To: design office
Subject: tracked log handling manipulator, kick-off

Tree-care contractors lose time and backs moving felled logs out of gardens and small woods. They want a stand-on, tracked machine that drives in, picks up a log and carries it out. They run these machines themselves and pay for every repair, so bearings and seals must be trade sizes that their own workshops can fit.

We plan 100 machines a year.

- Lifting with the bare arm, reach measured forward from the arm's main pivot: 1000 kg at 450 mm, 500 kg at 1300 mm.
- With the grapple: a 280 kg log at up to 1650 mm. Logs are 350 to 450 mm thick. The grapple must come off on site with hand tools.
- It passes a 1.2 m gate.
- Mass at most 950 kg without log or rider, for the customers' trailers.
- Mean ground pressure at most 40 kPa with the log and a 110 kg rider.
- At least 2 km/h on the level. Unloaded, it climbs a 20 degree slope and stands still on it.
- Six hours of work a day, on sites without mains power, in rain, mud and sawdust.
- A failed supply line must not drop the load.
- The rider, and a person standing at the power unit, can each stop everything.
- It moves the customers' small trailers, which have 50 mm ball couplings (ISO 1103).

The works cost should stay near €14,000, with no more than €10,000 of tooling for the whole machine.

We have a general engineering works with machining, fabrication and assembly. Our regular suppliers cover castings, forgings, mouldings, sheet and tube work, springs, heat treatment, plating, painting and hydraulics.

**Design reasoning**

**Where it wants to tip**

The lifting chart sets the layout. 500 kg at 1300 mm is 6.4 kNm about the arm's pivot, 1000 kg at 450 mm is 4.4 kNm, and the log at 1650 mm is 4.5 kNm plus the grapple's weight.

The pivot stands 111 mm behind the front idlers' axis, so on its tracks alone the machine would have to balance 500 kg hung 1189 mm beyond its tipping line. I put a folding outrigger on the same pivot. Its rollers touch the ground 293 mm ahead of the idlers, which cuts that overhang to 896 mm. Ballast is the alternative. To make up (840 + 500) × 0.293 = 393 kg·m from 1.4 m behind the idlers takes 280 kg, and the machine would then weigh well over 950 kg. The outrigger wins.

Two 50 mm rams pull the outrigger down. Each has 1473 mm² on its rod side and a lever of 99.5 mm, so at 170 bar they press 12.3 kN on the feet, 404 mm ahead of the pivot. Their holding valves, set to 200 bar, keep 14.5 kN. The machine, a rider and 500 kg together weigh 14.2 kN, and the feet bear all of it only on the point of tipping, so at the rated 500 kg they should stay down.

I also consider a slewing column. At the full 1200 mm width and 950 kg it would stand on level ground: 570 kg·m against 350. But it needs a slew bearing and another drive, and the tracks already turn the machine on the spot. The cost aim decides: no slew.

**An arm that changes length**

The boom is an L-shaped box. Its short leg runs back from the pivot and its mast stands in front of the operator, so the stowed arm is upright over the tracks. One 80/40 ram in the head frame works on the heel. Against the load it pulls: 3770 mm² × 17 MPa = 64 kN. Its lever is shortest with the boom right forward, at 170 mm, which still gives 10.9 kNm. The worst load asks 6.4 kNm. The boom and dipper, some 105 kg at less than 1 m, add at most 1, and with log and grapple I estimate under 8 in all.

A single long dipper would be simplest, but 1000 kg at 925 mm is 9.1 kNm and the 63/30 dipper ram gives at most 9.0, still too little. So the dipper's hook point is at 549 mm, and a sleeve slides over it to carry the grapple out to 925. Bare, it needs at most 5.4 kNm, with the dipper level. The ram's least is 6.5, when it is drawn right in, so it copes at any boom angle. Two 25 mm pins with linch pins hold the sleeve.

The fork has five forged tines, and a clamp with two more closes over the log. A log centred 582 mm from the fork's pivot asks up to 1.6 kNm of the tilt ram, besides the grapple's own weight. At its shortest lever, about 100 mm, the ram gives 2121 mm² × 15 MPa × 0.1 m = 3.2 kNm. There the ram's eye rests on two saddles. If the dipper goes on down, it draws the tilt ram out over its 150 bar valve instead of bending something.

The mast is 140 × 136 mm in 6 mm plate. 1000 kg at 450 mm hangs about 970 mm from the heel, so 9.5 kNm over a section modulus of 132,500 mm³ is 72 MPa in the plain box. The corner of the L is worse, so it gets an 8 mm knee plate and doublers. I estimate 180 MPa there, still to be measured.

**Tracks without a gearbox**

With log and rider the machine weighs 12.1 kN. Two 180 mm belts with 1042 mm on the ground spread that at 32 kPa. I choose a stock belt of 47 links at 60 mm pitch.

A 20 degree slope asks 950 × 9.81 × sin 20° = 3.2 kN, or 213 Nm a side on the sprocket's 133.7 mm pitch radius, plus rolling and turning. A 350 cc orbital motor gives 610 Nm directly, so I leave out a reduction gearbox with its brake. That saves money, but parking on slopes stays open until the motors have brakes.

Each track has its own 6 cc pump section. With one shared section, the easier track would take the oil and the machine would veer. At 2700 rpm a section gives 16.2 L/min, which is 46 rpm and 2.3 km/h. Both sections at 125 bar take 23.9 Nm, which with about 10% of losses is the whole 26.5 Nm of a 10 kW petrol engine. A battery drive averaging 5 kW for six hours needs 30 kWh, about 200 kg of cells. Less the 40 kg engine, that makes 1000 kg, so petrol it is.

Each idler sits in a sliding fork, pushed forward by a grease cylinder with a spring behind it. The spring is preloaded to 9.1 kN, twice the rated pull of one track, so normal driving does not compress it. Every track roller and idler runs on two sealed 6205 bearings.

**Plate instead of patterns**

At 100 a year, with €10,000 for tooling, castings for the boom, head and track frames are out: each would need its own pattern and machining fixture. I use laser-cut and folded S355, mostly 5 to 15 mm thick, with stock hollow sections. This asks for inside bend radii of 9 mm in 6 mm plate, and for reaming the main pivot in line after welding. Large weldments do not come out exact, so the base, head and power frame go together with 2 mm of room a side, and shims fill it before the screws are tightened. Guards are 2 mm mild steel. The sprocket is cut from 20 mm wear plate at 450 HB, and the track rollers are turned from C45.

The arm's pivots are 30 mm hardened shafting in bronze bushes of 30 × 35 × 30, a trade size. The 64 kN pull puts 45 MPa of shear in the heel pin. Eighteen pins have a square that keys them to a flag plate with an M10 screw, so they cannot turn in their plates. The end of an M12 screw pegs the main pivot shaft. Rams, valves, engine, pumps, tines and belts are bought.

**Hoses, wires and spanners**

The arm's hoses drop from the two valve banks under side guards, pass the head frame and, for the dipper and grapple, run up inside the boom, with a free loop behind the pivot that opens as the boom swings. A solenoid diverter on the sleeve sends one pair of hoses to tilt or clamp, which saves a spool and two long hoses. The starter and the diverter run on 12 V. Two stop buttons, one on the control tower and one below the engine, earth the ignition and so stop both pumps.

Assembly goes track units onto the base, then the power frame with engine and tank, the controls, the head with boom and outrigger as one unit, dipper, grapple, hoses, and side guards last. The battery slides out through a side hatch without opening a hose.

**Against the brief**

- Lifting chart: met on calculated ram force at both ends of travel. With the dipper drawn right up its ram gives 6.5 kNm against 5.4, a margin of 20% before seal friction. A 60 mm bore would give 6.5 × 2121 / 2410 = 5.7, and seal friction can use up the 5% that leaves. That and tipping are to be tested; I estimate that the feet give way at about 700 kg at 1300 mm.
- Log at 1650 mm: met on ram force: the log asks at most 280 × 9.81 × 1.507 = 4.1 kNm of the dipper ram's 6.5, which leaves 2.4 for the grapple's weight; tipping to be tested.
- Logs 350 to 450 mm: met; the clamp shuts on 300 and takes 510.
- Grapple off with hand tools: met. The linch pins, couplers and cable plug part by hand. The tilt ram comes off too, because its hoses end at the sleeve, so its pin at the boom's head needs a spanner.
- Gate: met by the machine, 1040 mm of 1200. The log lies across it, so one longer than the gate is wide must pass above the posts. With the arm upright its centre is 2750 mm up and its underside 2750 − 256 = 2494 mm; how safely the machine drives like that is to be tested. Question to the buyer: where a high wall or a lintel bars the way, may the log be cut first, or must the grapple turn it?
- Mass: met by estimate, 840 kg of 950, before brakes and cooler; to be weighed.
- Ground pressure: met, 32 kPa mean of 40.
- Speed: met, 2.3 km/h against 2; the engine's full 3600 rpm gives 3.1, which covers leakage.
- Slope: the drive can climb it; stability to be tested. Standing still is missed: with no brake, oil leaking past the shut spools lets it creep. Each track motor must get a spring-applied brake for well over 213 Nm, which oil releases only while that track's lever is moved, as the slope keeps the shut motor lines under pressure. It costs money and needs more than the 25 mm free behind the motor, so the base sides must make way.
- Working day: not met yet. The engine is refuelled on site, but there is no oil cooler, and the tank's 0.6 m² sheds only some 0.3 kW at 40 K above the air. A quarter of 5 kW lost in the oil is 1.25 kW, so a cooler must be sized, and then the oil's temperature over six hours measured. Rain, mud and sawdust: not shown. Only the bearings' own lips keep mud out of the track wheels, so these need outer seals, and the muffler needs a shield against sawdust.
- Failed supply line: met for boom, dipper, tilt, clamp and outrigger, where a valve on the ram holds the oil if a hose bursts. The clamp's sits between the ram's ports and is set to 120 bar, as the clamp works at up to 100; without it the log would then lie only on the tines.
- Two stops: met on the level, as each stops both pumps; missed on a slope, where the machine creeps on until it has its brakes.
- Trailer ball: fitted on the outrigger's apron; towing to be tested, as the ball stands upright only with the outrigger about half raised. It is then 581 mm up, where couplings usually ride at 350 to 420, so a lower mount must be worked out first.
- Trade-size spares: met for bearings and bushes; the seals come with the bought rams, whose bores and rods are trade sizes.
- Cost and tooling: not costed; both must be before release. Cut plate, direct track motors, the shared diverter and no slew serve them.

Other weak spots: nothing limits the load, so the operator must keep to the chart. Nothing stops the boom meeting a raised outrigger. The main ram can lift past the tipping load, so a load limiter must warn the rider, stop the arm reaching too far, keep boom and outrigger apart, and hold the outrigger down while the load needs it; its settings have to be worked out. The taper bush on each track motor slips at about 590 Nm, just under the motor's rating, so the hubs need a larger one that holds the 835 Nm peak. The strip under the notch in the head's front plate sees an estimated 272 MPa at the tipping load, so I want it strain-gauged and its welds' fatigue life worked out first. The plate is 15 mm thick, as 12 mm would put the strip at 272 × 15 / 12 = 340 MPa, close to S355's yield.

Next:

1. Work out and draw in the brakes, the limiter, the larger hub bushes, the oil cooler, the wheel seals, the muffler's shield and the lower ball mount, which the model that follows doesn't have yet.
2. Hold its release until all are in, the machine and its tooling are costed, and the buyer has answered the gate question, as a grapple that turns the log would add weight at full reach.

design.py (build123d, millimetres) builds the pieces and their assembly, and ends with product, the parts list, where each made piece names the folder of its shop programs. Its other words: bodies: what moves as one, the first standing still; joins: how the copies of a body hold; joints: a tree, each at 0 in the pose drawn; stops: copies that meet at the end of a range; loops: pins that close a linkage; couples: gears, screws, belts and cables; rolls: how it runs on the floor; springs: their two ends; cables: drawn only; order: each copy with the way it comes from, and how far; show: about six seconds of the product at work; along: threaded on before the wire is fixed; carries: the load of its use; yearly: how many are made in a year; spec: the ratings, loads, sizes and flows of such a product; drives: what moves each axis; tools: tool points with their payload. Part 1 of 5:

FILE: design.py
"""Tracked stand-on log lifter, 1000 kg, wide build, with dipper extension and tined grapple.

x runs to the rear from the sprocket axle, y to the machine's right, z up. Every arm joint and wheel turns about y.
"""
import functools
import math

from build123d import *


def spot(origin, angle, x, z=0):
    """The point (x, z) of a frame that stands at origin and is turned by angle."""
    c, s = math.cos(math.radians(angle)), math.sin(math.radians(angle))
    return origin[0] + x * c - z * s, origin[1] + x * s + z * c


def heading(a, b):
    return math.degrees(math.atan2(b[1] - a[1], b[0] - a[0]))


# ---- Stock and standard sizes
SHIM, SKIN, SHEET, LIGHT, PLATE, HEAVY, THICK, STOUT, KNUCKLE_T = 1, 2, 3, 5, 6, 8, 10, 12, 15  # plate thicknesses
BEND_R = {SKIN: 3, SHEET: 4, LIGHT: 8, PLATE: 9, HEAVY: 12}
CLEAR = {5: 5.5, 6: 6.6, 8: 9, 10: 11, 12: 13.5, 14: 14.5, 20: 21}
SEAM_GAP = 0.3
PIN_D, PIN_HOLE, PIN_TAP, PIN_CHAMFER = 30, 30.3, 20, 1
PIN_GROUND = PIN_D - 0.05  # f7 once it is plated
SQUARE, SQUARE_H, SQUARE_PLAY = 20, 5.5, 0.2  # keys a pin to its retainer
PLAIN_WASHER_T = 2.5  # ISO 7089 M12 and ISO 7093 M10
NIPPLE_TAP, GREASE_HOLE, SHAFT_GREASE, WASHER_T = 8, 4, 33, 5
BUSH_D, BUSH_L, BUSH_BORE = 35, 30, 30.06  # 30 x 35 x 30 bush; its H7 seat closes the bore to 30.03
BOSS_D, BOSS_HOLE, THRUST_T = 45, 45.2, 4
FLAG_L, FLAG_R, FLAG_TIP_R = 70, 23, 13  # pin retainer
BEARING_D, BEARING_BORE, BEARING_W, BEARING_RING, BEARING_SEAT = 52, 25, 15, 33.6, 51.98  # sealed 6205-2RS C3 in an N7 seat
CLIP_D, CLIP_W, CLIP_GROOVE = 55, 2, 2.15  # DIN 472, 52 x 2
QUARTER, THREE_EIGHTHS, SUCTION, STARTER_LEAD, TWIN_CORE, WIRE = 13.4, 17.4, 28, 9, 6, 3  # outside diameters of hoses and wires

# ---- Tracks
WIDE = 100
TRACK_W, TRACK_PITCH, TRACK_LINKS = 180, 60, 47
TRACK_Y = 330 + WIDE
TREAD_H, CORD_Z, TRACK_H = 12, 18, 22  # tread, cord line and running face above the floor
LUG_IN, LUG_OUT, LUG_H = 12, 28, 20
TEETH, SPROCKET_T, TOOTH_H = 14, 20, 18
SPROCKET_PITCH_R = TEETH * TRACK_PITCH / (2 * math.pi)
SPROCKET_R = SPROCKET_PITCH_R - (TRACK_H - CORD_Z)
SPROCKET = (0, CORD_Z + SPROCKET_PITCH_R)
IDLER_R, IDLER_W, IDLER_RIM, IDLER_HUB, IDLER_SPACER = 96, 49, 22, 72, 4
IDLER_PITCH_R = IDLER_R + TRACK_H - CORD_Z
WRAP = TRACK_LINKS * TRACK_PITCH - math.pi * (SPROCKET_PITCH_R + IDLER_PITCH_R)
WHEELBASE = WRAP / 2 - 2 * (SPROCKET_PITCH_R - IDLER_PITCH_R) ** 2 / WRAP
IDLER = (-WHEELBASE, TRACK_H + IDLER_R)
ROLLER_R, ROLLER_W, ROLLER_WAIST, ROLLER_RIM, ROLLER_SPACER = 54, 110, 60, LUG_OUT + 3, 10
ROLLER_FLANK = (6, 9)  # wide, deep; the recoil spring passes between the rims
ROLLERS = [(x, TRACK_H + ROLLER_R) for x in (-842, -642, -451, -281)]
SPINDLE_D, SPINDLE_TAP, IDLER_TAP, END_FLOAT = 24.99, 24, 19, 0.5  # the screws clamp the spindle, not the bearings
FRAME_IN = ROLLER_W / 2 + ROLLER_SPACER + END_FLOAT + SHIM  # half the track frame's inside width; a spindle goes in with room, and is then shimmed to suit
FRAME_FRONT, FRAME_REAR, FRAME_LOW, FRAME_TOP, FRAME_SLOPE, FRAME_BEVEL = -903, -205, 78, 180, 0.06, 32
FRAME_NOSE = [(FRAME_FRONT, 132), (-950, 122, 20), (-950, FRAME_LOW, 20)]
TOW_EYE = (-926, 101)
HUB_D, HUB_FLANGE_D, HUB_FLANGE_T, HUB_W, HUB_PCD, TAPER_D = 100, 145, 9, 32, 127, 70  # bolt-on hub for a 2012 taper bush
MOTOR_SHAFT, MOTOR_PILOT, MOTOR_PCD, MOTOR_FLANGE, MOTOR_FLANGE_T, MOTOR_D, MOTOR_L = 32, 108, 147.6, 135, 15, 120, 130  # wheel mount
MOTOR_GUSSET_Z, MOTOR_GUSSET_L, MOTOR_GUSSET_W = 65, 250, 42  # outer face over and under the axle at the frame's end, length, width
BLADE_Y = IDLER_W / 2 + IDLER_SPACER + END_FLOAT + SHIM
TENSION_Z, BLADE_H, SLIDER, SLIDER_X = 147, 30, (2 * BLADE_Y, 40), (-938, -760)  # the idler's fork: two blades along a box section
BLADE_TAPER, GUIDE_SLOT, GUIDE_LOW = [(-950, 102), (-895, TENSION_Z - BLADE_H / 2)], 107, 94  # the blades are deep until well along the box, and slide back over the first roller
GUIDES_X, CRADLE_X, SPRING_X, NIPPLE_X = (FRAME_FRONT + 2, -780), -706, -624, -654
SPRING_D, SPRING_WIRE, SPRING_L, SPRING_FREE, SPRING_COILS, RECOIL = 75, 15, 294, 347.5, 14, 12  # 9.1 kN on its nut, twice a track's rated pull
SPIGOT_D, SPIGOT_L = SPRING_D - 2 * SPRING_WIRE - 1, 12  # a seat at each end centres the spring on the rod
PLUNGER_D, PLUNGER_IN, SLACKEN = 25, 35, 25  # the grease ram is pumped SLACKEN out
GREASE_RAM_D, GREASE_RAM_FLAT, SPRING_ROD, TIE_ROD = 40, 18, 35, 20
BLADE_PLAY, ROD_PLAY = 0.5, 0.4
SPRING_SPAN, LOCATOR_LOW = SPRING_L + THICK, 126  # the spring with its rear seat; the locator stands over the last roller
BLOCK_X, LOCATOR_X = SLIDER_X[1], SPRING_X + SPRING_SPAN
SLIDE_X, SLIDE_L, SLIDE_SCREWS, SLIDE_Z = -450, 100, (-37, 37), 12

# ---- Base
HEAD_Y = 171
FIT_GAP = SKIN  # weldments go into each other with this room a side, which shims of 0.5 to 4 then fill to suit
BASE_Y = HEAD_Y + FIT_GAP
BASE_OUT = BASE_Y + HEAVY
CROSS_X, CROSS_Z, CROSS_W, CROSS_H, CROSS_WALL = (-760, -230), 145, 100, 60, 5
CROSS_SCREWS = [(x, z) for x in (-70, 70) for z in (-22, 22)]
CROSS_END = TRACK_Y - FRAME_IN - 2 * STOUT
BASE_TOP, BASE_LOW, BASE_FRONT, FLOOR_Z = 378, 100, -828, 330
PAD_X, PAD_W, PAD_SCREWS = 235, 40, (-60, 60)
FRAME_BOLTS, NOSE_BOLTS = [(-393, 355), (-233, 355)], [(-815, 314), (-782, 314), (-540, 355)]  # the nose screws lie under the outrigger rams

# ---- Power frame and tower
SIDE_Y = BASE_OUT + FIT_GAP
SIDE_OUT = SIDE_Y + PLATE
FLOOR_FRONT, FLOOR_REAR = -195, 342
DECK_Z, DECK_FRONT, DECK_REAR = 740, -25, 372
DECK_TOP = DECK_Z + HEAVY
TOWER_X, TOWER_TOP, DASH_X, SHELF_Z = 490, 1197, 577, 714
TOWER_BACK = ((698, 1187), (735, 665))
GUARD_H, GUARD_RIM, GUARD_GAP = 35, 20, 1.5
TOWER_GUARD = [(495, 630), (728, 735), (696, 1183), (495, 1193)]
TOWER_GUARD_SCREWS = [(535, 692), (685, 762), (658, 1140), (535, 1147)]
HOSE_GUARD = [(-297, 422), (-107, 350), (486, 625), (486, 790)]
HOSE_GUARD_SCREWS = [(-200, 425), (-107, 392), (448, 648), (398, 706)]
HOSE_RUN, HOSE_SLOPE, HOSE_SLOTS, HOSE_CLAMPS, HOSE_PITCH, HOSE_CLAMP_H = (-50, 457), 25, (10, 390), (150, 250), 26, 24
DECK_NOTCHES, NOTCH_SIZE, RATING_HOLES = (100, 236, 333), (20, 12), [(x, z) for x in (118, 227) for z in (348, 430)]
GUARD_POST = (16, GUARD_H - SKIN, 8, 12)  # diameter, length, thread, its depth
RAIL_D, RAIL_WALL, RAIL_R = 33.7, 2.6, 70
RAIL_BOLTS, RAIL_TAB_L, RAIL_TAB_W = [(649, 658), (694, 679)], 150, 48
RAIL_SLOPE = heading(*RAIL_BOLTS)
HAND_BAR, HAND_BAR_D, BRACKET_SCREW = (678, 1160), 30, (630, 1160)
RAIL = [(712, HAND_BAR[1]), (860, HAND_BAR[1]), spot(RAIL_BOLTS[0], RAIL_SLOPE, 266), spot(RAIL_BOLTS[0], RAIL_SLOPE, 100)]
RAIL_Y = SIDE_OUT + PLATE + RAIL_D / 2
BACK_TOP, BACK_LOW, BACK_WINDOW, FLAP, BACK_SCREWS_Z = 1122, 690, (862, 1072), (752, 602), (800, 1060)
TOP_SCREWS, TOP_SCREW_Z = (-125, 0, 125), 1176
STOP_AT, STOP_HOLE, SWITCH_AT, SIDE_STOP = (535, 125), 22.5, (535, -75), (70, 668)  # 22 mm panel devices
METER_Z, METER_SCREWS, GAUGE_Z, GAUGE_SCREWS, BUFFER_SCREWS = 1150, (-27, 27), 1096, (-42, 42), (-35, 35)
VALVE_Y, VALVE_Z, VALVE_SIZE, SPOOLS, VALVE_SCREWS = 88, 1005, (60, 150, 85), (-40, 0, 40), (-20, 20)
LEVER_AT, LEVER_L, LEVER_SWING, LEVER_D, KNOB_L = (43, 62), 96, 10, 10, 52
BATTERY_X, BATTERY_SIZE, BATTERY_PLAY, BATTERY_SCREWS, SHELF_LIP = 549, (76, 181, 167), 1, (-114, 114), 38
HATCH_W, HATCH_H = 82, 194  # the battery slides out sideways, behind the left tower guard
HOLD_DOWN_X, PAD_T, PAD_SET = BATTERY_X + 4, 8, 5.5  # the clamps stand clear of the posts and squeeze the pad to PAD_SET
FUSE_AT, FUSE_EAR, DASH_HOLE, GLAND_Z, GLANDS_Y = (0, 1104), 17, (-55, 1135), 925, (STOP_AT[1], -30)
CABLE_CLIP, CLIP_SLOPE, CLIP_Y, CLIP_EAR = (470, 752), 36, SIDE_Y - 14, 13
TANK_X, TANK_Y, TANK_TOP, MOUNT_D, MOUNT_H = (-150, 270), 140, 635, 40, 30
TANK_Z = FLOOR_Z + PLATE + MOUNT_H
MOUNTS = [(x, y) for x in (-174, 298) for y in (-100, 100)]
FILTER_AT, FILTER_SCREWS, FILTER_BOWL, GASKET_SET = (-74, -88), (-57, 57), 66, 1.6  # the 2 mm gasket is squeezed to GASKET_SET
SUCTION_AT, BREATHER_AT, DRAIN_AT, TANK_BOSS_D, TANK_BOSS_H, ELBOW_OUT, ELBOW_L = [(-112, 430), (-48, 430)], (-105, 16), (60, 0), 32, 14, 22, 45
BAFFLE_Z, BAFFLE_L = 465, 290
LEVEL_Y, LEVEL_SCREWS = 0, (534, 610)  # 76 centres, M10 banjo bolts
ENGINE, ENGINE_FEET, CYLINDER_TILT = (112, 20, 885), [(x, y) for x in (45, 150) for y in (-95, 85)], 20
ENGINE_SHAFT, BELL_L, BELL_PCD, PUMP_HOLES, PUMP_SPIGOT, PUMP_SHAFT = 25.4, 110, 127, (71.5, 96), 36.5, 18  # European group 2 face, with the parallel shaft
PUMP_GUARD_Y, PUMP_GUARD_SCREWS = 172, (2, 102)
STEP, STEP_L, STEP_Y, STEP_TOP, STEP_NOSE, STEP_HEEL, STEP_RAIL, STEP_BARS = (582, 294), 338, 200, 28, 2, 34, 45, (78, 306)
STEP_WASHER, STEP_GAP, STEP_BOLTS, STEP_FLAG, STEP_FOLD = 5, 4.5, [(317, 423), (317, 503)], 146, 73.6
TREAD_SCREWS = [(x, y) for x in STEP_BARS for y in (-170, 170)]

# ---- Head frame, boom, dipper
PIVOT, HEEL, DIPPER, MAST_TOP = (-931, 434), (-345, 576), (-447, 1681), (-471, 1937)
HEAD_IN, HEAD_OUT, HEAD_FRONT, HEAD_REAR, HEAD_TAIL = 78, HEAD_Y - STOUT, -985, -252, -210
LEG_SLOPE, LEG_TOP, MAST_LEAN, MAST_FRONT, MAST_REAR, BOOM_Y = 13, 86, 5.5, -12, 124, 70
HEEL_Z, BUFFER_AT, BUFFERS_Y = 500, -318, (-42, 42)
MAIN_RAM_AT, DIPPER_RAM_AT = (-730, 340), (-145, 1021)  # the main ram's foot
HEEL_FLAG, MAIN_RAM_FLAG, DIPPER_FLAG, TOP_FLAG, DIPPER_RAM_FLAG = 96, 0, -18, -75, 185
RAM_HOSE_HOLE, PIN_ACCESS = (-648, 522), 40
LOCK_Y, LOCK_DROP, LOCK_SEAT = -(HEAD_IN + HEAVY + HEAD_OUT) / 2, 19, (12.5, 6)  # a screw's end pegs the pivot shaft
UNION_Y, UNION_Z, UNION_FRONT, UNION_REAR, TEE_L, TEE_AT, TEE_BRANCH = 132, (356, 394, 432, 470), 22, 26, 52, 30, 22
UNIONS_AT, TEES_AT = [(UNION_Y, z) for z in UNION_Z], [(-UNION_Y, z) for z in UNION_Z[:2]]
EAR_X, EAR_Y, COUPLER_Y, COUPLER_Z = -497, 130, 102, (1762, 1802, 1842)
DIPPER_ANGLE, DIPPER_Y, DIPPER_LOW, DIPPER_TOP, DIPPER_TIP, TAIL = -32, 50, -32, 60, -584, (220, 0)
HITCH, HITCH_D, HITCH_HOLE = [(-549, 8), (-412, 8)], 25, 25.5
SLEEVE_Y, SLEEVE_TOP, SLEEVE_START, TIP = 57, 67, -366, (-925, 4)
TILT_BACK = 22  # the fork rolls back this far, where its ram still has 100 of leverage
DIVERTER_SCREWS, DIVERTER_PLATE_SCREWS = [(-405, -60), (-345, -60)], [(-444, -14), (-382, -14)]
RAM_GUARD_Y, RAM_GUARD_BEVEL, RAM_GUARD_SCREWS = 335, 32, [(-769, 430), (-469, 474)]
RAM_GUARD_POST = (20, RAM_GUARD_Y - SKIN - HEAD_Y, 10, 18)
RAM_GUARD = [(-890, 372), (-372, 458), (-372, 595), (-470, 595), (-912, 495)]

# ---- Grapple: x up the fork's back, z along its tines
FORK, FORK_ANGLE = spot(DIPPER, DIPPER_ANGLE, *TIP), 10
KNUCKLE, KNUCKLE_Y, KNUCKLE_FLAG, FORK_LUG_Y, FORK_FLAG = (248, 55), 63, 225, 185, 90
PIN_TUBE_D, PIN_TUBE_WALL = 42, 5
BEAM, BEAM_SIZE, BEAM_Y, TINES_Y = (-103, 270), (80, 100), 420, (-380, -190, 0, 190, 380)
BACK_TUBES, TUBE, TUBE_WALL = [(20, 195), (225, 195)], 60, 5
CHEEK_IN, CHEEK_OUT, TEETH_Z, TEETH_PITCH, CHEEK_BOLT = 226, 306, 284, 22, (32, 167)
FINGER = (45, 14)  # the cheeks reach round the tine beam
CLAMP_PIN, CLAMP_FLAG, CLAMP_RAM_AT, RAM_LUG_Y = (376, 264), 200, (470, 215), 21
CLAMP, CLAMP_ANGLE = spot(FORK, FORK_ANGLE, *CLAMP_PIN), -22.5
ARM_Y, ARM_ENDS, ARM_TINE, BARS, BAR, CLAMP_LUG_AT = 270, (-38, 458), 414, (137, 400), 50, (93, 402)
SLEEVE_L, TINE_L, TINE_D, TINE_BEND = 110, 585, 36, 850
LOG_AT, LOG_R = (186, 552), 256.5

# ---- Outrigger
LEG_Y, LEG_BOSS_Y, LEG_RAM_Y = 190, 173, 222
LEG_RAM_AT, LEG_RAM_PIN, LEG_RAM_FLAG = (-440, 420), (-846, 348), 192
APRON, APRON_Y = [(-996, 384), (-1022, 392), (-1078, 270), (-1275, 212), (-1348, 135)], 370 + WIDE
TOW_BALL, TOW_BALL_H, TOW_BALL_UP, TOW_SHANK, TOW_FLATS = 50, 58, 38, 34, 32  # ISO 1103 ball
TOW_PAD, TOW_PAD_Y, TOW_RIB_Y = (6, 94), 46, 28  # a pad under the toe, on two ribs to the foot tube
FOOT_R, FOOT_W, FOOT_Y, FOOT_ANGLE, FOOT_TUBE_X, FOOT_TUBE, FOOT_FLAG = 40, 77, 405 + WIDE, 48, 132, (40, 80), -30
FOOT, JAW, LIP_SLOT = (-1335, FOOT_R), 16, 18
FOOT_SPAN = 2 * (HEAD_IN + HEAVY)

# ---- Rams: bore, barrel, rod, closed length, stroke, rod's nose, base eye's width, rod eye's width, pin
RAMS = {
    "Main": (80, 92, 40, 451, 272, 55, 2 * HEAD_IN - 2, 2 * (BOOM_Y - PLATE) - 2, PIN_D),
    "Dipper": (63, 73, 30, 555, 200, 68, 2 * (DIPPER_Y - HEAVY) - 2, 2 * (DIPPER_Y - PLATE) - 2, PIN_D),
    "Tilt": (60, 70, 30, 618, 400, 72, 2 * (BOOM_Y - PLATE) - 2, 2 * KNUCKLE_Y - 2, PIN_D),
    "Clamp": (50, 60, 25, 315, 160, 45, 2 * RAM_LUG_Y - 2, 2 * RAM_LUG_Y - 2, HITCH_D),
    "Outrigger": (50, 60, 25, 400, 195, 85, 2 * (LEG_RAM_Y - HEAD_Y) - 2, 2 * (LEG_RAM_Y - LEG_Y - THICK) - 2, PIN_D),  # its stroke stops the raised outrigger, and its barrel ends short of the guard's post
}
RAM_ENDS = {
    "Main": (MAIN_RAM_AT, HEEL),
    "Dipper": (DIPPER_RAM_AT, spot(DIPPER, DIPPER_ANGLE, *TAIL)),
    "Tilt": (MAST_TOP, spot(FORK, FORK_ANGLE, *KNUCKLE)),
    "Clamp": (spot(CLAMP, CLAMP_ANGLE, *CLAMP_LUG_AT), spot(FORK, FORK_ANGLE, *CLAMP_RAM_AT)),
    "Outrigger": (LEG_RAM_AT, LEG_RAM_PIN),
}
PISTON_L, GLAND_L, EYE_WALL, PORT_H, PIPE_H, CLAMP_PIPES, BANJO_D, BANJO_SEAT = 30, 30, 10, 26, 18, (-17, 17), 14, 10
CLAMP_VALVE_X, CLAMP_RELIEF = (110, 190), 120  # the clamp ram's holding valve sits in its pipes, between the ports; bar
HELD = {"Main": -1, "Dipper": 1, "Tilt": -1, "Outrigger": -1}  # rams with a load-holding valve screwed to the barrel, and its side
EYE_NIPPLES = {("Main", 0): 180, ("Dipper", 0): -135, ("Dipper", 1): -90, ("Clamp", 0): 90, ("Clamp", 1): 90, ("Outrigger", 0): 90, ("Outrigger", 1): 60}  # ram, end: angle; the other eyes are greased through their pins
TILT_RELIEF = 150  # bar; once the fork lies on its stop, the falling dipper draws the tilt ram out against this
HOLDING_X, HOLDING_SCREWS, HOLDING_PAD, HOLDING_H = (165, 245), (215, 235), 10, 26
LEG_LUG_Y = 2 * LEG_RAM_Y - LEG_Y - THICK
LEG_BRACKET_Y = 2 * LEG_RAM_Y - HEAD_Y
RAM_BRACKET, LEG_CLEVIS, GUSSET_L = (LEG_BRACKET_Y - HEAD_Y, 52), (LEG_LUG_Y - LEG_Y - THICK, -118), 46  # reach and heel of each angle


# ---- Sketch and sheet-metal helpers
def mast(x, z):
    return spot(HEEL, MAST_LEAN, x, z)


def leg(x, z):
    return spot(PIVOT, LEG_SLOPE, x, z)


def flag_screw(pin, angle):
    return spot(pin, angle, FLAG_L)


def frame_top(x):
    return FRAME_TOP + (x - FRAME_FRONT) * FRAME_SLOPE


def tower_back(z, ahead=2):
    (x0, z0), (x1, z1) = TOWER_BACK
    return x0 + (x1 - x0) * (z - z0) / (z1 - z0) - ahead, z


def rounded(corners, closed=True):
    """Lines and arcs through corners (x, y, z) or (x, y, z, radius)."""
    points, ends, edges = [Vector(*c[:3]) for c in corners], [], []
    for k, (c, p) in enumerate(zip(corners, points)):
        if len(c) < 4 or not closed and k in (0, len(points) - 1):
            ends.append((p, None, p))
            continue
        u, v = (points[k - 1] - p).normalized(), (points[(k + 1) % len(points)] - p).normalized()
        half = math.radians(u.get_angle(v)) / 2
        ends.append((p + u * c[3] / math.tan(half), p + (u + v).normalized() * c[3] * (1 / math.sin(half) - 1), p + v * c[3] / math.tan(half)))
    for k, (a, middle, b) in enumerate(ends):
        if middle is not None:
            edges.append(Edge.make_three_point_arc(a, middle, b))
        if (closed or k < len(ends) - 1) and (ends[(k + 1) % len(ends)][0] - b).length > 1e-6:
            edges.append(Edge.make_line(b, ends[(k + 1) % len(ends)][0]))
    return Wire(edges)


def outline(corners, plane=Plane.XY):
    """A face through corners (x, y) or (x, y, radius), looking along the plane's normal."""
    area = sum(a[0] * b[1] - a[1] * b[0] for a, b in zip(corners, corners[1:] + corners[:1]))
    return plane * Face(rounded([(c[0], c[1], 0, *c[2:]) for c in corners[:: 1 if area > 0 else -1]]))


def box(x0, x1, y0, y1, r=0):
    return [(x, y, r) if r else (x, y) for x, y in ((x0, y0), (x1, y0), (x1, y1), (x0, y1))]


def eye(centre, r, angle):
    """The two corners of a round end about centre that points along angle."""
    return [(*spot(centre, angle, r, side * r), r - 0.5) for side in (-1, 1)]


def inset(corners, by, closed=True):
    """The corners of a line that runs `by` to the left of the given one."""
    out, count = [], len(corners)
    for k, c in enumerate(corners):
        before = heading(corners[k - 1], c) if closed or k else heading(c, corners[1])
        after = heading(c, corners[(k + 1) % count]) if closed or k < count - 1 else before
        turn = (after - before + 180) % 360 - 180
        out.append(spot(c, before + turn / 2, 0, by / math.cos(math.radians(turn / 2))))
    return out


def toward(a, b, distance):
    return spot(a, heading(a, b), distance)


def holes(points, d, plane=Plane.XY, depth=None):
    with Locations(*[plane.location * Pos(*p) for p in points]):
        Hole(d / 2, depth)


def slot(centre, length, width, angle=0, plane=Plane.XY):
    with BuildSketch(plane) as sketch:
        with Locations(centre):
            SlotOverall(length, width, rotation=angle)
    return sketch.sketch


def cut(sketch, depth=25):
    extrude(sketch, depth, both=True, mode=Mode.SUBTRACT)


def rod(a, b, d, mode=Mode.ADD):
    a, b = Vector(a), Vector(b)
    add(Solid.make_cylinder(d / 2, (b - a).length, Plane(a, z_dir=b - a)), mode=mode)


def turned(corners):
    """A half section (radius, z), to be revolved about Z."""
    return outline(corners, Plane.XZ)


def at_y(y):
    return Plane.XZ.offset(-y)


def on_y(corners, y):
    return [(c[0], y, c[1], *c[2:]) for c in corners]


def band(a, b, y0, y1):
    return [(a[0], y0, a[1]), (b[0], y0, b[1]), (b[0], y1, b[1]), (a[0], y1, a[1])]


def folded(facets, t, inside):
    """Sheet of thickness t on flat facets, lying on the side of the first where the point `inside` is.
    A facet is bent from the first one before it that shares an edge; other shared edges are open seams."""
    r, points = BEND_R[t], [[Vector(*c[:3]) for c in f] for f in facets]
    faces, normals = [Face(rounded(f)) for f in facets], []
    for ring in points:
        normals.append(sum((a.cross(b) for a, b in zip(ring, ring[1:] + ring[:1])), Vector()).normalized())
    inward, bends = {0: normals[0] * math.copysign(1, (Vector(inside) - points[0][0]).dot(normals[0]))}, []

    def into(k, a, b):
        forward = points[k][(points[k].index(a) + 1) % len(points[k])] == b
        return normals[k].cross(b - a if forward else a - b).normalized()

    def trim(k, a, b, back):
        u, ends = into(k, a, b), []
        for p, q in ((a, b), (b, a)):
            i = points[k].index(p)
            way = (next(n for n in (points[k][i - 1], points[k][(i + 1) % len(points[k])]) if n != q) - p).normalized()
            out = (p - q).normalized()
            ends.append(p + out * (max(way.dot(out), 0) * back / way.dot(u) + 0.01 if way.dot(u) > 1e-6 else t))
        faces[k] = faces[k].cut(Face(Wire.make_polygon([ends[0] - u, ends[1] - u, ends[1] + u * back, ends[0] + u * back]))).faces().sort_by(SortBy.AREA)[-1]

    for k, ring in enumerate(points):
        for j in range(k):
            for a, b in zip(ring, ring[1:] + ring[:1]):
                if a in points[j] and b in points[j]:
                    u, v = into(j, a, b), into(k, a, b)
                    angle = 180 - u.get_angle(v)
                    back = t * math.tan(math.radians(angle / 2)) + SEAM_GAP
                    if k not in inward:
                        hollow = v.dot(inward[j]) > 0
                        inward[k] = inward[j].rotate(Axis((0, 0, 0), v.cross(u)), angle)
                        back = (r + t * hollow) * math.tan(math.radians(angle / 2))
                        bends.append((j, k, a, b, u, v, back, angle, r + t if hollow else -r))
                    trim(j, a, b, back)
                    trim(k, a, b, back)
    solids = [Solid.extrude(face, inward[k] * t) for k, face in enumerate(faces)]
    for j, k, a, b, u, v, back, angle, centre in bends:
        along = (b - a).normalized()
        runs = [[(Vector(p) - a).dot(along) for p in faces[i].vertices() if abs((Vector(p) - a).dot(w) - back) < 1e-4] for i, w in ((j, u), (k, v))]
        relief = [t / 2 * (sum(p in ring for ring in points) > 2) for p in (a, b)]
        p = a + u * back + along * (max(map(min, runs)) + relief[0])
        q = a + u * back + along * (min(map(max, runs)) - relief[1])
        strip = Face(Wire.make_polygon([p, q, q + inward[j] * t, p + inward[j] * t]))
        solids.append(Solid.revolve(strip, angle, Axis(p + inward[j] * centre, v.cross(u))))
    return solids[0].fuse(*solids[1:]).clean()


def section(size, wall):
    """Cold-formed hollow section, EN 10219."""
    with BuildSketch() as sketch:
        RectangleRounded(*size, 1.5 * wall)
        RectangleRounded(size[0] - 2 * wall, size[1] - 2 * wall, wall / 2, mode=Mode.SUBTRACT)
    return sketch.sketch


def ring(outer, bore, length):
    with BuildPart() as part:
        with BuildSketch():
            Circle(outer / 2)
            Circle(bore / 2, mode=Mode.SUBTRACT)
        extrude(amount=length)
    return part.part


def right_hand(left):
    with BuildPart() as part:
        add(left)
        mirror(about=Plane.XZ, mode=Mode.REPLACE)
    return part.part


def round_pattern(d, count, start=0):
    return [spot((0, 0), start + 360 * k / count, d / 2) for k in range(count)]


def blind_hole(d, depth, z, way):
    """Half section of a tapped hole that starts at z and runs along way, with its drill point."""
    pitch = {8: 1.25, 10: 1.5, 12: 1.75}[d]
    core, end = (d - pitch) / 2, depth + 3 * pitch
    return [(d / 2, z), (d / 2, z + way * depth), (core, z + way * depth), (core, z + way * end), (0, z + way * (end + 0.6 * core))]


# ---- Pins, bosses and standard parts
def greaseway(depth, z, way):
    """Half section of a grease bore that starts at z, tapped M8 x 1 for its nipple."""
    return [(4, z), (4, z + way * NIPPLE_TAP), (3.5, z + way * NIPPLE_TAP), (3.5, z + way * (depth + 4)), (0, z + way * (depth + 6.1))]


def pin(length, grease=0):
    """Ground pin. Its square, above z = 0, is tapped M10 for the retainer; a greaseway opens `grease` from the other end."""
    r, c = PIN_GROUND / 2, PIN_CHAMFER
    with BuildPart() as part:
        end = greaseway(grease, -length, 1)[::-1] if grease else [(0, -length)]
        revolve(turned([*blind_hole(10, PIN_TAP, SQUARE_H, -1), *end, (r - c, -length), (r, c - length), (r, SQUARE_H - c), (r - c, SQUARE_H)]), Axis.Z)
        with BuildSketch():
            Circle(PIN_D)
            Rectangle(SQUARE, SQUARE, mode=Mode.SUBTRACT)
        extrude(amount=SQUARE_H, mode=Mode.SUBTRACT)
        if grease:
            rod((0, 0, grease - length), (PIN_D, 0, grease - length), GREASE_HOLE, Mode.SUBTRACT)
    return part.part


def make_arm_pin():
    return pin(2 * BOOM_Y, BOOM_Y)


def make_knuckle_pin():
    return pin(2 * (KNUCKLE_Y + KNUCKLE_T), KNUCKLE_Y + KNUCKLE_T)


def make_heel_pin():
    return pin(2 * (BOOM_Y + PLATE), BOOM_Y + PLATE)


def make_long_pin():
    return pin(FOOT_SPAN)


def make_dipper_ram_pin():
    return pin(2 * DIPPER_Y)


def make_fork_pin():
    return pin(2 * (FORK_LUG_Y + THICK))


def make_clamp_pin():
    return pin(CHEEK_OUT + HEAVY - CHEEK_IN, ARM_Y - CHEEK_IN)


def make_outrigger_base_pin():
    return pin(LEG_BRACKET_Y + HEAVY - HEAD_OUT)


def make_outrigger_rod_pin():
    return pin(LEG_LUG_Y + HEAVY - LEG_Y)


def make_step_pin():
    return pin(35)


SHAFT_L = 2 * (LEG_BOSS_Y + BUSH_L / 2 + SHAFT_GREASE)


def make_pivot_shaft():
    r, c, half = PIN_GROUND / 2, PIN_CHAMFER, SHAFT_L / 2
    end = [*greaseway(SHAFT_GREASE, half, -1)[::-1], (r - c, half), (r, half - c)]
    with BuildPart() as part:
        revolve(turned([*end, *[(x, -z) for x, z in end[::-1]]]), Axis.Z)
        for z in (half - SHAFT_GREASE, SHAFT_GREASE - half):
            rod((0, 0, z), (PIN_D, 0, z), GREASE_HOLE, Mode.SUBTRACT)
        rod((0, PIN_D / 2 - LOCK_SEAT[1], LOCK_Y), (0, PIN_D, LOCK_Y), LOCK_SEAT[0], Mode.SUBTRACT)
    return part.part


def make_grease_nipple():
    with BuildPart() as part:
        with BuildSketch():
            RegularPolygon(4.5, 6, major_radius=False)
        extrude(amount=3)
        revolve(turned([(0, -5), (4, -5), (4, 3), (2.4, 5), (3.25, 7.5), (2, 9.5), (0, 9.5)]), Axis.Z)
    return part.part


def make_clamp_ram_pin():
    return spindle(HITCH_D, CLEVIS_GRIP, 8, 14)


def make_end_washer():
    return ring(44, CLEAR[8], WASHER_T)


def make_hitch_washer():
    return ring(44, HITCH_HOLE, PLATE)


def make_pin_retainer():
    lean = math.degrees(math.asin((FLAG_R - FLAG_TIP_R) / FLAG_L))
    with BuildPart() as part:
        with BuildSketch():
            with BuildLine():
                big, small = spot((0, 0), 90 - lean, FLAG_R), spot((FLAG_L, 0), 90 - lean, FLAG_TIP_R)
                ThreePointArc(big, (-FLAG_R, 0), (big[0], -big[1]))
                Line((big[0], -big[1]), (small[0], -small[1]))
                ThreePointArc((small[0], -small[1]), (FLAG_L + FLAG_TIP_R, 0), small)
                Line(small, big)
            make_face()
            Rectangle(SQUARE + SQUARE_PLAY, SQUARE + SQUARE_PLAY, mode=Mode.SUBTRACT)
        extrude(amount=PLATE)
        holes([(FLAG_L, 0)], CLEAR[10])
    return part.part


def sleeve(outer, bore, length, c=0.5):
    r, R = bore / 2, outer / 2
    with BuildPart() as part:
        revolve(turned([(r + c, 0), (R - c, 0), (R, c), (R, length - c), (R - c, length), (r + c, length), (r, length - c), (r, c)]), Axis.Z)
    return part.part


BOSS_L = {"Boom": 2 * (HEAD_IN - THRUST_T) - 2, "Dipper": 2 * (BOOM_Y - PLATE) - 2, "Tip": 2 * KNUCKLE_Y - 2, "Leg": BUSH_L, "Arm": CHEEK_OUT - CHEEK_IN - HEAVY - 2}


def greased_boss(name):
    with BuildPart() as part:
        add(sleeve(BOSS_D, BUSH_D, BOSS_L[name]))
        rod((0, 0, BOSS_L[name] / 2), (BOSS_D, 0, BOSS_L[name] / 2), 8, Mode.SUBTRACT)
    return part.part


def make_boom_boss():
    return greased_boss("Boom")


def make_dipper_boss():
    return sleeve(BOSS_D, BUSH_D, BOSS_L["Dipper"])


def make_tip_boss():
    return greased_boss("Tip")


def make_leg_boss():
    return sleeve(BOSS_D, BUSH_D, BOSS_L["Leg"])


def make_arm_boss():
    return sleeve(BOSS_D, BUSH_D, BOSS_L["Arm"])


def make_thrust_washer():
    return ring(50, PIN_HOLE, THRUST_T)


def make_bush():
    return sleeve(BUSH_D + 0.04, BUSH_BORE, BUSH_L)


COLLAR_W, COLLAR_SCREW = 15, (21, 8, 7.5)


def make_split_collar():
    x, y, z = COLLAR_SCREW
    with BuildPart() as part:
        add(ring(54, PIN_GROUND, COLLAR_W))
        cut(outline(box(0, 30, -1, 1)))
        rod((x, y, z), (x, 25, z), 10.5, Mode.SUBTRACT)
        rod((x, 0, z), (x, y, z), CLEAR[6], Mode.SUBTRACT)
        rod((x, 0, z), (x, -25, z), 6, Mode.SUBTRACT)
    return part.part


HEADS = {  # across, height, key
    "ISO4017": {8: (13, 5.3, 0), 10: (16, 6.4, 0), 12: (18, 7.5, 0)},
    "ISO4762": {5: (8.5, 5, 4), 6: (10, 6, 5), 8: (13, 8, 6), 10: (16, 10, 8), 12: (18, 12, 10)},
    "ISO7380": {5: (9.5, 2.75, 3), 6: (10.5, 3.3, 4), 8: (14, 4.4, 5), 10: (17.5, 5.5, 6)},
}


@functools.cache
def make_screw(code):
    kind, size = code.split()
    d, length = map(int, size[1:].split("x"))
    across, high, key = HEADS[kind][d]
    with BuildPart() as part:
        if kind == "ISO7380":
            revolve(turned([(0, 0), (across / 2, 0), (across / 2, 0.15 * high), (0.42 * across, 0.55 * high), (0.2 * across, high), (0, high)]), Axis.Z)
        else:
            with BuildSketch():
                Circle(across / 2) if key else RegularPolygon(across / 2, 6, major_radius=False)
            extrude(amount=high)
        if key:
            with BuildSketch(Plane.XY.offset(high)):
                RegularPolygon(key / 2, 6, major_radius=False)
            extrude(amount=-0.55 * high, mode=Mode.SUBTRACT)
        rod((0, 0, 0), (0, 0, -length), d)
    return part.part


def make_nut(d, across, high):
    with BuildPart() as part:
        with BuildSketch():
            RegularPolygon(across / 2, 6, major_radius=False)
            Circle(d / 2, mode=Mode.SUBTRACT)
        extrude(amount=high)
    return part.part


def make_rubber_mount(d):
    """40 x 30 bobbin, tapped at both ends."""
    with BuildPart() as part:
        Cylinder(MOUNT_D / 2, MOUNT_H, align=(Align.CENTER, Align.CENTER, Align.MIN))
        holes([(0, 0, 0), (0, 0, MOUNT_H)], d, depth=d + 4)
    return part.part


# ---- Undercarriage
TOP_RUN = 2 * math.degrees(math.atan2(SPROCKET_PITCH_R - IDLER_PITCH_R, WHEELBASE))


def on_track(s):
    """Place of the cord line at s from under the sprocket: x along the track, y toward the wheels."""
    s %= TRACK_LINKS * TRACK_PITCH
    rear, front = math.radians(180 + TOP_RUN) * SPROCKET_PITCH_R, math.radians(180 - TOP_RUN) * IDLER_PITCH_R
    if s < rear + WHEELBASE:
        turn = math.degrees(min(s, rear) / SPROCKET_PITCH_R)
        return Location(spot(SPROCKET, turn, max(s - rear, 0), -SPROCKET_PITCH_R), turn)
    s -= rear + WHEELBASE
    turn = 180 + TOP_RUN + math.degrees(min(s, front) / IDLER_PITCH_R)
    return Location(spot(IDLER, turn, max(s - front, 0), -IDLER_PITCH_R), turn)


def track_loop(out):
    rear, front = SPROCKET_PITCH_R + out, IDLER_PITCH_R + out
    with BuildSketch() as sketch:
        with BuildLine():
            ThreePointArc(spot(SPROCKET, -90, rear), spot(SPROCKET, 0, rear), spot(SPROCKET, 90 + TOP_RUN, rear))
            Line(spot(SPROCKET, 90 + TOP_RUN, rear), spot(IDLER, 90 + TOP_RUN, front))
            ThreePointArc(spot(IDLER, 90 + TOP_RUN, front), spot(IDLER, 180, front), spot(IDLER, 270, front))
            Line(spot(IDLER, 270, front), spot(SPROCKET, -90, rear))
        make_face()
    return sketch.sketch


def along_track(corners, start, z):
    shape = outline(corners)
    return Sketch([Pos(0, 0, z) * on_track(start + k * TRACK_PITCH) * shape for k in range(TRACK_LINKS)])


def make_rubber_track():
    tread = [(-11, -CORD_Z), (11, -CORD_Z), (19, -3), (-19, -3)]
    lug = [(-13, 0), (13, 0), (7, TRACK_H - CORD_Z + LUG_H), (-7, TRACK_H - CORD_Z + LUG_H)]
    with BuildPart() as part:
        extrude(track_loop(CORD_Z - TREAD_H), TRACK_W / 2, both=True)
        extrude(track_loop(CORD_Z - TRACK_H), TRACK_W / 2, both=True, mode=Mode.SUBTRACT)
        extrude(along_track(box(-17, 17, -10, 10), 0, 0), LUG_IN - 0.5, both=True, mode=Mode.SUBTRACT)
        for start, z in ((TRACK_PITCH / 4, LUG_IN + 2), (3 * TRACK_PITCH / 4, -TRACK_W / 2)):
            extrude(along_track(tread, start, z), TRACK_W / 2 - LUG_IN - 2)
        for z in (LUG_IN, -LUG_OUT):
            extrude(along_track(lug, TRACK_PITCH / 2, z), LUG_OUT - LUG_IN)
    return part.part


def make_sprocket():
    tooth = [(SPROCKET_R - 4, -13), (SPROCKET_R + TOOTH_H, -5, 3), (SPROCKET_R + TOOTH_H, 5, 3), (SPROCKET_R - 4, 13)]
    with BuildPart() as part:
        with BuildSketch():
            Circle(SPROCKET_R)
            with PolarLocations(0, TEETH, -90):
                add(outline(tooth))
            with PolarLocations(96, 6, 30):
                SlotOverall(58, 32, rotation=90, mode=Mode.SUBTRACT)
        extrude(amount=SPROCKET_T)
        holes([(0, 0)], HUB_D + 0.3)
        holes(round_pattern(HUB_PCD, 6, 30), 8)
    return part.part


HUB_Z = SPROCKET_T + HUB_FLANGE_T + 11 - HUB_W  # the hub's inner end, from the sprocket's inner face


def make_sprocket_hub():
    with BuildPart() as part:
        rod((0, 0, HUB_Z), (0, 0, HUB_Z + HUB_W), HUB_D)
        rod((0, 0, SPROCKET_T), (0, 0, SPROCKET_T + HUB_FLANGE_T), HUB_FLANGE_D)
        revolve(turned([(0, HUB_Z), (TAPER_D / 2 - 2, HUB_Z), (TAPER_D / 2, HUB_Z + HUB_W), (0, HUB_Z + HUB_W)]), Axis.Z, mode=Mode.SUBTRACT)
        holes(round_pattern(HUB_PCD, 6, 30), CLEAR[8])
    return part.part


def make_taper_bush():
    with BuildPart() as part:
        revolve(turned([(MOTOR_SHAFT / 2, HUB_Z), (TAPER_D / 2 - 2, HUB_Z), (TAPER_D / 2, HUB_Z + HUB_W), (MOTOR_SHAFT / 2, HUB_Z + HUB_W)]), Axis.Z)
        cut(outline(box(-5, 5, 0, MOTOR_SHAFT / 2 + 3.3)), 60)  # DIN 6885 keyway, 10 wide
        cut(outline(box(-1, 1, -TAPER_D, 0)), 60)
        holes([(x, 0, HUB_Z + HUB_W) for x in (-27, 27)], 9, depth=8)
    return part.part


MOTOR_NOSE = FRAME_IN + STOUT - SPROCKET_T / 2 - 8
MOTOR_PORTS = [(MOTOR_D / 2 + 28, y, -MOTOR_FLANGE_T - 95) for y in (-18, 18)]


def make_track_motor():
    """Orbital wheel motor."""
    with BuildPart() as part:
        extrude(outline(box(-MOTOR_FLANGE / 2, MOTOR_FLANGE / 2, -MOTOR_FLANGE / 2, MOTOR_FLANGE / 2, 14)), -MOTOR_FLANGE_T)
        revolve(turned([(0, -MOTOR_FLANGE_T - MOTOR_L), (MOTOR_D / 2, -MOTOR_FLANGE_T - MOTOR_L, 8), (MOTOR_D / 2, -MOTOR_FLANGE_T), (MOTOR_PILOT / 2, -MOTOR_FLANGE_T),
                        (MOTOR_PILOT / 2, STOUT), (41, STOUT), (41, MOTOR_NOSE, 3), (0, MOTOR_NOSE)]), Axis.Z)
        extrude(outline(box(0, MOTOR_D / 2 + 6, -34, 34, 4), Plane.XY.offset(MOTOR_PORTS[0][2])), 24, both=True)
        for x, y, z in MOTOR_PORTS:
            rod((x, y, z), (0, y, z), 22)
        holes(round_pattern(MOTOR_PCD, 4, 45), CLEAR[12])
        rod((0, 0, -40), (0, 0, MOTOR_NOSE), MOTOR_SHAFT + 0.06, Mode.SUBTRACT)
        rod((0, 0, -40), (0, 0, -20), 50.1, Mode.SUBTRACT)
    return part.part


HUB_SEAT = FRAME_IN + STOUT - SPROCKET_T / 2 + HUB_Z
SHAFT_END = HUB_SEAT + HUB_W - 1


def make_motor_shaft():
    with BuildPart() as part:
        rod((0, 0, -39.9), (0, 0, SHAFT_END), MOTOR_SHAFT)
        chamfer(part.edges().sort_by(Axis.Z)[-1], 1)
        rod((0, 0, -39.9), (0, 0, -20.1), 50)
        rod((0, 0, MOTOR_NOSE + 1), (0, 0, HUB_SEAT), 42)
        extrude(outline(box(-5, 5, 0, MOTOR_SHAFT / 2 + 3), Plane.XY.offset(HUB_SEAT)), SHAFT_END - HUB_SEAT)
        holes([(0, 0, SHAFT_END)], 8, depth=18)
    return part.part


def wheel_bore(width):
    """Through bore for two 6205 bearings, each seated on a circlip."""
    r, half = BEARING_SEAT / 2, width / 2
    near = [(r + 0.5, half), (r, half - 0.5), (r, half - BEARING_W), (CLIP_D / 2, half - BEARING_W), (CLIP_D / 2, half - BEARING_W - CLIP_GROOVE), (r, half - BEARING_W - CLIP_GROOVE)]
    return near + [(x, -z) for x, z in near[::-1]]


def wheel(half_side, width):
    with BuildPart() as part:
        revolve(turned([*[(x, -z) for x, z in half_side], *half_side[::-1], *wheel_bore(width)]), Axis.Z)
    return part.part


def make_track_roller():
    wide, deep = ROLLER_FLANK
    return wheel([(ROLLER_R - 2, ROLLER_W / 2), (ROLLER_R, ROLLER_W / 2 - 2), (ROLLER_R, ROLLER_RIM + wide), (ROLLER_R - deep, ROLLER_RIM), (ROLLER_WAIST / 2, ROLLER_RIM)], ROLLER_W)


def make_idler():
    return wheel([(IDLER_HUB / 2 - 1, IDLER_W / 2), (IDLER_HUB / 2, IDLER_W / 2 - 1), (IDLER_HUB / 2, IDLER_RIM / 2), (IDLER_R - 2, IDLER_RIM / 2), (IDLER_R, IDLER_RIM / 2 - 2)], IDLER_W)


def spindle(d, length, thread, depth):
    r, half = d / 2, length / 2
    end = [*blind_hole(thread, depth, half, -1)[::-1], (r - 1, half), (r, half - 1)]
    with BuildPart() as part:
        revolve(turned([*end, *[(x, -z) for x, z in end[::-1]]]), Axis.Z)
    return part.part


def make_roller_spindle():
    return spindle(SPINDLE_D, 2 * (FRAME_IN - SHIM), 12, SPINDLE_TAP)


def make_idler_spindle():
    return spindle(SPINDLE_D, 2 * (BLADE_Y - SHIM), 12, IDLER_TAP)


def make_roller_spacer():
    return ring(42, 25.5, ROLLER_SPACER)


def make_idler_spacer():
    return ring(41, 25.5, IDLER_SPACER)


def make_spindle_shim():
    return ring(42, CLEAR[12], SHIM)


def make_bearing_inner():
    return ring(BEARING_RING, BEARING_BORE, BEARING_W)

def make_bearing_outer():
    with BuildPart() as part:
        add(ring(BEARING_D, BEARING_RING + 0.1, BEARING_W))
        holes([(0, 0, 0), (0, 0, BEARING_W)], 45, depth=0.3)
    return part.part


def make_circlip():
    with BuildPart() as part:
        add(ring(CLIP_D, 46, CLIP_W))
        cut(outline(box(0, CLIP_D, -6, 6)))
    return part.part


def frame_edge():
    """The track frame's lower edge, front to rear, with a lobe under each spindle."""
    lobes = [c for x, z in ROLLERS for c in ((x - 34, FRAME_LOW, 10), (x - 14, z - 22, 18), (x + 14, z - 22, 18), (x + 34, FRAME_LOW, 10))]
    return FRAME_NOSE + lobes


def make_track_cover_left():
    y = -FRAME_IN - LIGHT
    shoulder = [(x, frame_top(x) - FRAME_BEVEL) for x in (FRAME_REAR, FRAME_FRONT)]
    top = [(x, frame_top(x)) for x in (FRAME_REAR, FRAME_FRONT)]
    slope = heading(*top[::-1])
    crest = [spot(p, slope, 0, FRAME_BEVEL) for p in shoulder]
    with BuildPart() as part:
        add(folded([on_y([*frame_edge(), (FRAME_REAR, FRAME_LOW), *shoulder], y), on_y(shoulder, y) + on_y(crest[::-1], y + FRAME_BEVEL), band(*crest, y + FRAME_BEVEL, FRAME_IN)], LIGHT, (0, 0, 0)))
        holes(ROLLERS, CLEAR[12], at_y(y), 6)
        holes([TOW_EYE], 22, at_y(y), 6)
        window = (NIPPLE_X + 4, frame_top(NIPPLE_X + 4) - FRAME_BEVEL)
        along = Vector(1, 0, FRAME_SLOPE).normalized()
        up = along.cross(Vector(0, 1, 0))
        cut(outline(box(-30, 30, -34, 0), Plane((window[0], y, window[1]), along, (0, -1, 0))), 9)
        cut(outline(box(-30, 30, -6, 14), Plane((window[0], y, window[1]), along, up + Vector(0, -1, 0))), 9)
    return part.part


def make_track_cover_right():
    return right_hand(make_track_cover_left())


def make_track_wall():
    z = SPROCKET[1]
    with BuildPart() as part:
        extrude(outline([*frame_edge(), (-120, FRAME_LOW), (-80, z - 84, 30), (84, z - 84, 34), (84, z + 84, 34), (-130, z + 84, 30), (FRAME_FRONT, FRAME_TOP + 9, 6)]), STOUT)
        holes(ROLLERS, CLEAR[12])
        holes([TOW_EYE], 22)
        holes([SPROCKET], MOTOR_PILOT + 0.3)
        holes([(x, z + y) for x, y in round_pattern(MOTOR_PCD, 4, 45)] + [(x + dx, CROSS_Z + dz) for x in CROSS_X for dx, dz in CROSS_SCREWS], 12)
    return part.part


def make_track_end():
    """Closes the cover's rear end; x is the machine's y."""
    y, top = FRAME_IN + LIGHT, frame_top(FRAME_REAR)
    with BuildPart() as part:
        extrude(outline([(FRAME_IN, FRAME_LOW), (FRAME_IN, top), (FRAME_BEVEL - y, top, 13), (-y, top - FRAME_BEVEL, 13), (-y, FRAME_LOW)]), PLATE)
    return part.part


def motor_gusset(root):
    """Braces the wall's motor end from the frame's end plate, `root` wide there; x runs to the rear, y outboard."""
    length, wide = MOTOR_GUSSET_L, MOTOR_GUSSET_W
    with BuildPart() as part:
        extrude(outline([(0, 8), (8, 0), (length, 0), (length, 10), (length - 90, wide, 40), (55, wide, 30), (12, root), (0, root)]), HEAVY)
    return part.part


def make_lower_motor_gusset():
    return motor_gusset(2 * FRAME_IN + LIGHT)


def make_upper_motor_gusset():
    return motor_gusset(2 * FRAME_IN + LIGHT - FRAME_BEVEL)


def bulkhead(x, low=104):
    top, bevel = frame_top(x) - LIGHT - SEAM_GAP, FRAME_BEVEL - 2
    return outline([(FRAME_IN, low), (FRAME_IN, top), (bevel - FRAME_IN, top, 9), (-FRAME_IN, top - bevel, 9), (-FRAME_IN, low)])


def make_tensioner_guide():
    out, edge, top = BLADE_Y + THICK + BLADE_PLAY, BLADE_H / 2 + BLADE_PLAY, SLIDER[1] / 2 + BLADE_PLAY
    tongue, low = BLADE_Y - 4, GUIDE_SLOT - TENSION_Z
    half = [(tongue, -top), (tongue, low), (out, low), (out, edge), (BLADE_Y + top - edge, edge), (BLADE_Y, top)]  # the slope and the wide slot clear the blade's welds
    with BuildPart() as part:
        extrude(bulkhead(GUIDES_X[0], GUIDE_LOW), PLATE)
        cut(outline([(x, TENSION_Z + z) for x, z in half] + [(-x, TENSION_Z + z) for x, z in half[::-1]]))
    return part.part


def make_ram_cradle():
    with BuildPart() as part:
        extrude(bulkhead(CRADLE_X), PLATE)
        with BuildSketch():
            with Locations((0, TENSION_Z)):
                Circle((GREASE_RAM_D + ROD_PLAY) / 2)
            add(outline(box(-GREASE_RAM_FLAT - ROD_PLAY / 2, FRAME_IN, 0, FRAME_TOP)), mode=Mode.INTERSECT)
        extrude(amount=PLATE, mode=Mode.SUBTRACT)
    return part.part


def make_ram_locator():
    with BuildPart() as part:
        extrude(bulkhead(LOCATOR_X, LOCATOR_LOW), THICK)
        holes([(0, TENSION_Z)], TIE_ROD + ROD_PLAY)
    return part.part


def make_tensioner_blade():
    (x, z), low, top = IDLER, TENSION_Z - BLADE_H / 2, TENSION_Z + BLADE_H / 2
    with BuildPart() as part:
        extrude(outline([(x - 26, z - 26, 24), *[(*corner, 30) for corner in BLADE_TAPER], (BLOCK_X, low), (BLOCK_X, top), (x - 26, top, 12)]), THICK)
        holes([IDLER], CLEAR[12])
    return part.part


def make_tensioner_slider():
    with BuildPart() as part:
        extrude(section(SLIDER, TUBE_WALL), SLIDER_X[1] - SLIDER_X[0])
    return part.part


def make_tensioner_block():
    with BuildPart() as part:
        with BuildSketch():
            RectangleRounded(SLIDER[0] - TUBE_WALL, SLIDER[1] - TUBE_WALL, TUBE_WALL)
        extrude(amount=THICK)
        holes([(0, 0)], CLEAR[10])
    return part.part


def make_recoil_spring():
    return ring(SPRING_D, SPRING_D - 2 * SPRING_WIRE, SPRING_L)


def make_spring_seat():
    """The spring's end lies on z = 0, round the spigot.."""
    bore, spigot = (SPRING_ROD + ROD_PLAY) / 2, SPIGOT_D / 2
    with BuildPart() as part:
        revolve(turned([(bore, -THICK), (SPRING_D / 2, -THICK), (SPRING_D / 2, 0), (spigot, 0), (spigot, SPIGOT_L - 1), (spigot - 1, SPIGOT_L), (bore, SPIGOT_L)]), Axis.Z)
    return part.part


RAM_MOUTH, VALVE_AT, TIE_END = BLOCK_X + THICK + SLACKEN - SPRING_X, NIPPLE_X - SPRING_X, SPRING_FREE + 2 * THICK + 12


def make_grease_ram():
    """Along z from the spring's front end."""
    bore, shoulder = PLUNGER_D / 2 + 0.03, SPRING_SPAN - RECOIL
    with BuildPart() as part:
        revolve(turned([(0, RAM_MOUTH + PLUNGER_IN + SLACKEN), (bore, RAM_MOUTH + PLUNGER_IN + SLACKEN), (bore, RAM_MOUTH), (GREASE_RAM_D / 2, RAM_MOUTH), (GREASE_RAM_D / 2, -THICK),
                        (SPRING_ROD / 2, -THICK), (SPRING_ROD / 2, shoulder), (TIE_ROD / 2, shoulder), (TIE_ROD / 2, TIE_END), (0, TIE_END)]), Axis.Z)
        extrude(outline(box(GREASE_RAM_FLAT, GREASE_RAM_D, -GREASE_RAM_D, GREASE_RAM_D)), RAM_MOUTH, mode=Mode.SUBTRACT)
        rod((GREASE_RAM_FLAT - 14, 0, VALVE_AT), (GREASE_RAM_D, 0, VALVE_AT), 10, Mode.SUBTRACT)
    return part.part


def make_grease_plunger():
    with BuildPart() as part:
        rod((0, 0, RAM_MOUTH + PLUNGER_IN), (0, 0, RAM_MOUTH - SLACKEN), PLUNGER_D)
        holes([(0, 0, RAM_MOUTH - SLACKEN)], 10, depth=PIN_TAP)
    return part.part


def make_grease_valve():
    with BuildPart() as part:
        with BuildSketch():
            RegularPolygon(7, 6, major_radius=False)
        extrude(amount=32)
        revolve(turned([(0, -10), (5, -10), (5, 32), (2.5, 35), (2.5, 38), (3.3, 40), (2, 43), (0, 43)]), Axis.Z)
    return part.part


def make_slide_tab():
    with BuildPart() as part:
        extrude(outline([(-SLIDE_L / 2, 0), (SLIDE_L / 2, 0), (SLIDE_L / 2, 22, 5), (-SLIDE_L / 2, 22, 5)]), PLATE)
        holes([(x, SLIDE_Z) for x in SLIDE_SCREWS], CLEAR[8])
    return part.part


def make_track_slide():
    with BuildPart() as part:
        extrude(outline([(-SLIDE_L / 2, 0), (SLIDE_L / 2, 0), (SLIDE_L / 2, 24, 8), (-SLIDE_L / 2, 24, 8)]), 20)
        holes([(x, SLIDE_Z) for x in SLIDE_SCREWS], 8)
    return part.part


# ---- Base
def make_base_side():
    strut = PAD_X + PAD_W
    with BuildPart() as part:
        extrude(outline([(-960, BASE_TOP, 15), (-960, 310, 15), (BASE_FRONT, 285, 20), (BASE_FRONT, BASE_LOW, 10), (110, BASE_LOW, 40), (strut + 15, 280, 15), (strut + 15, FLOOR_Z),
                         (strut, FLOOR_Z), (strut, FLOOR_Z - HEAVY), (PAD_X, FLOOR_Z - HEAVY), (115, 215, 40), (-70, 215, 40), (-160, FLOOR_Z), (FLOOR_FRONT - 5, FLOOR_Z), (FLOOR_FRONT - 5, BASE_TOP, 10)]), HEAVY)
        for x in CROSS_X:
            cut(outline(box(x - CROSS_W / 2 - 0.2, x + CROSS_W / 2 + 0.2, CROSS_Z - CROSS_H / 2 - 0.2, CROSS_Z + CROSS_H / 2 + 0.2, 7.5)))
        cut(slot((-900, 338), 60, 30))
        holes(FRAME_BOLTS + NOSE_BOLTS, CLEAR[12])
        holes([MAIN_RAM_AT], PIN_ACCESS)  # the main ram's pin is drawn out here, with an outrigger ram swung aside
    return part.part


def shim(screws, d):
    """A strip along a row of screws of size d."""
    (x0, z0), (x1, z1), wide = screws[0], screws[-1], 3 * d
    with BuildPart() as part:
        extrude(slot(((x0 + x1) / 2, (z0 + z1) / 2), math.dist(screws[0], screws[-1]) + wide, wide, heading(screws[0], screws[-1])), FIT_GAP)
        holes(screws, CLEAR[d] + 1)
    return part.part


def make_nose_shim():
    return shim(NOSE_BOLTS[:2], 12)


def make_head_shim():
    return shim(NOSE_BOLTS[2:] + FRAME_BOLTS, 12)


def make_frame_shim():
    return shim(FRAME_BOLTS, 12)


def make_step_shim():
    return shim(STEP_BOLTS, 12)


def make_back_shim():
    return shim(BACK_SCREWS, 6)


def make_cross_tube():
    with BuildPart() as part:
        extrude(section((CROSS_W, CROSS_H), CROSS_WALL), CROSS_END, both=True)
    return part.part


def make_cross_flange():
    with BuildPart() as part:
        extrude(outline(box(-87, 87, -40, 40, 10)), STOUT)
        holes(CROSS_SCREWS, CLEAR[12])
    return part.part


def make_base_gusset():
    low = CROSS_Z + CROSS_H / 2
    with BuildPart() as part:
        extrude(outline([(BASE_OUT + 8, low), (CROSS_END - 20, low), (CROSS_END - 20, low + 12), (BASE_OUT + 12, 310), (BASE_OUT, 310), (BASE_OUT, low + 8)]), HEAVY)
    return part.part


def make_tow_plate():
    with BuildPart() as part:
        extrude(outline(box(-BASE_Y, BASE_Y, 125, 265)), HEAVY)
        for y in (-120, 120):
            cut(slot((y, 215), 46, 32))
    return part.part


def make_strut_pad():
    with BuildPart() as part:
        extrude(outline(box(PAD_X, PAD_X + PAD_W, -BASE_OUT, BASE_OUT)), HEAVY)
        holes([(PAD_X + PAD_W / 2, y) for y in PAD_SCREWS], CLEAR[10])
    return part.part


# ---- Power frame and tower
BACK_SCREWS = [tower_back(z, 21) for z in BACK_SCREWS_Z]
CLAMP_SCREWS = [spot(HOSE_RUN, HOSE_SLOPE, s, side * HOSE_PITCH) for s in HOSE_CLAMPS for side in (-1, 1)]
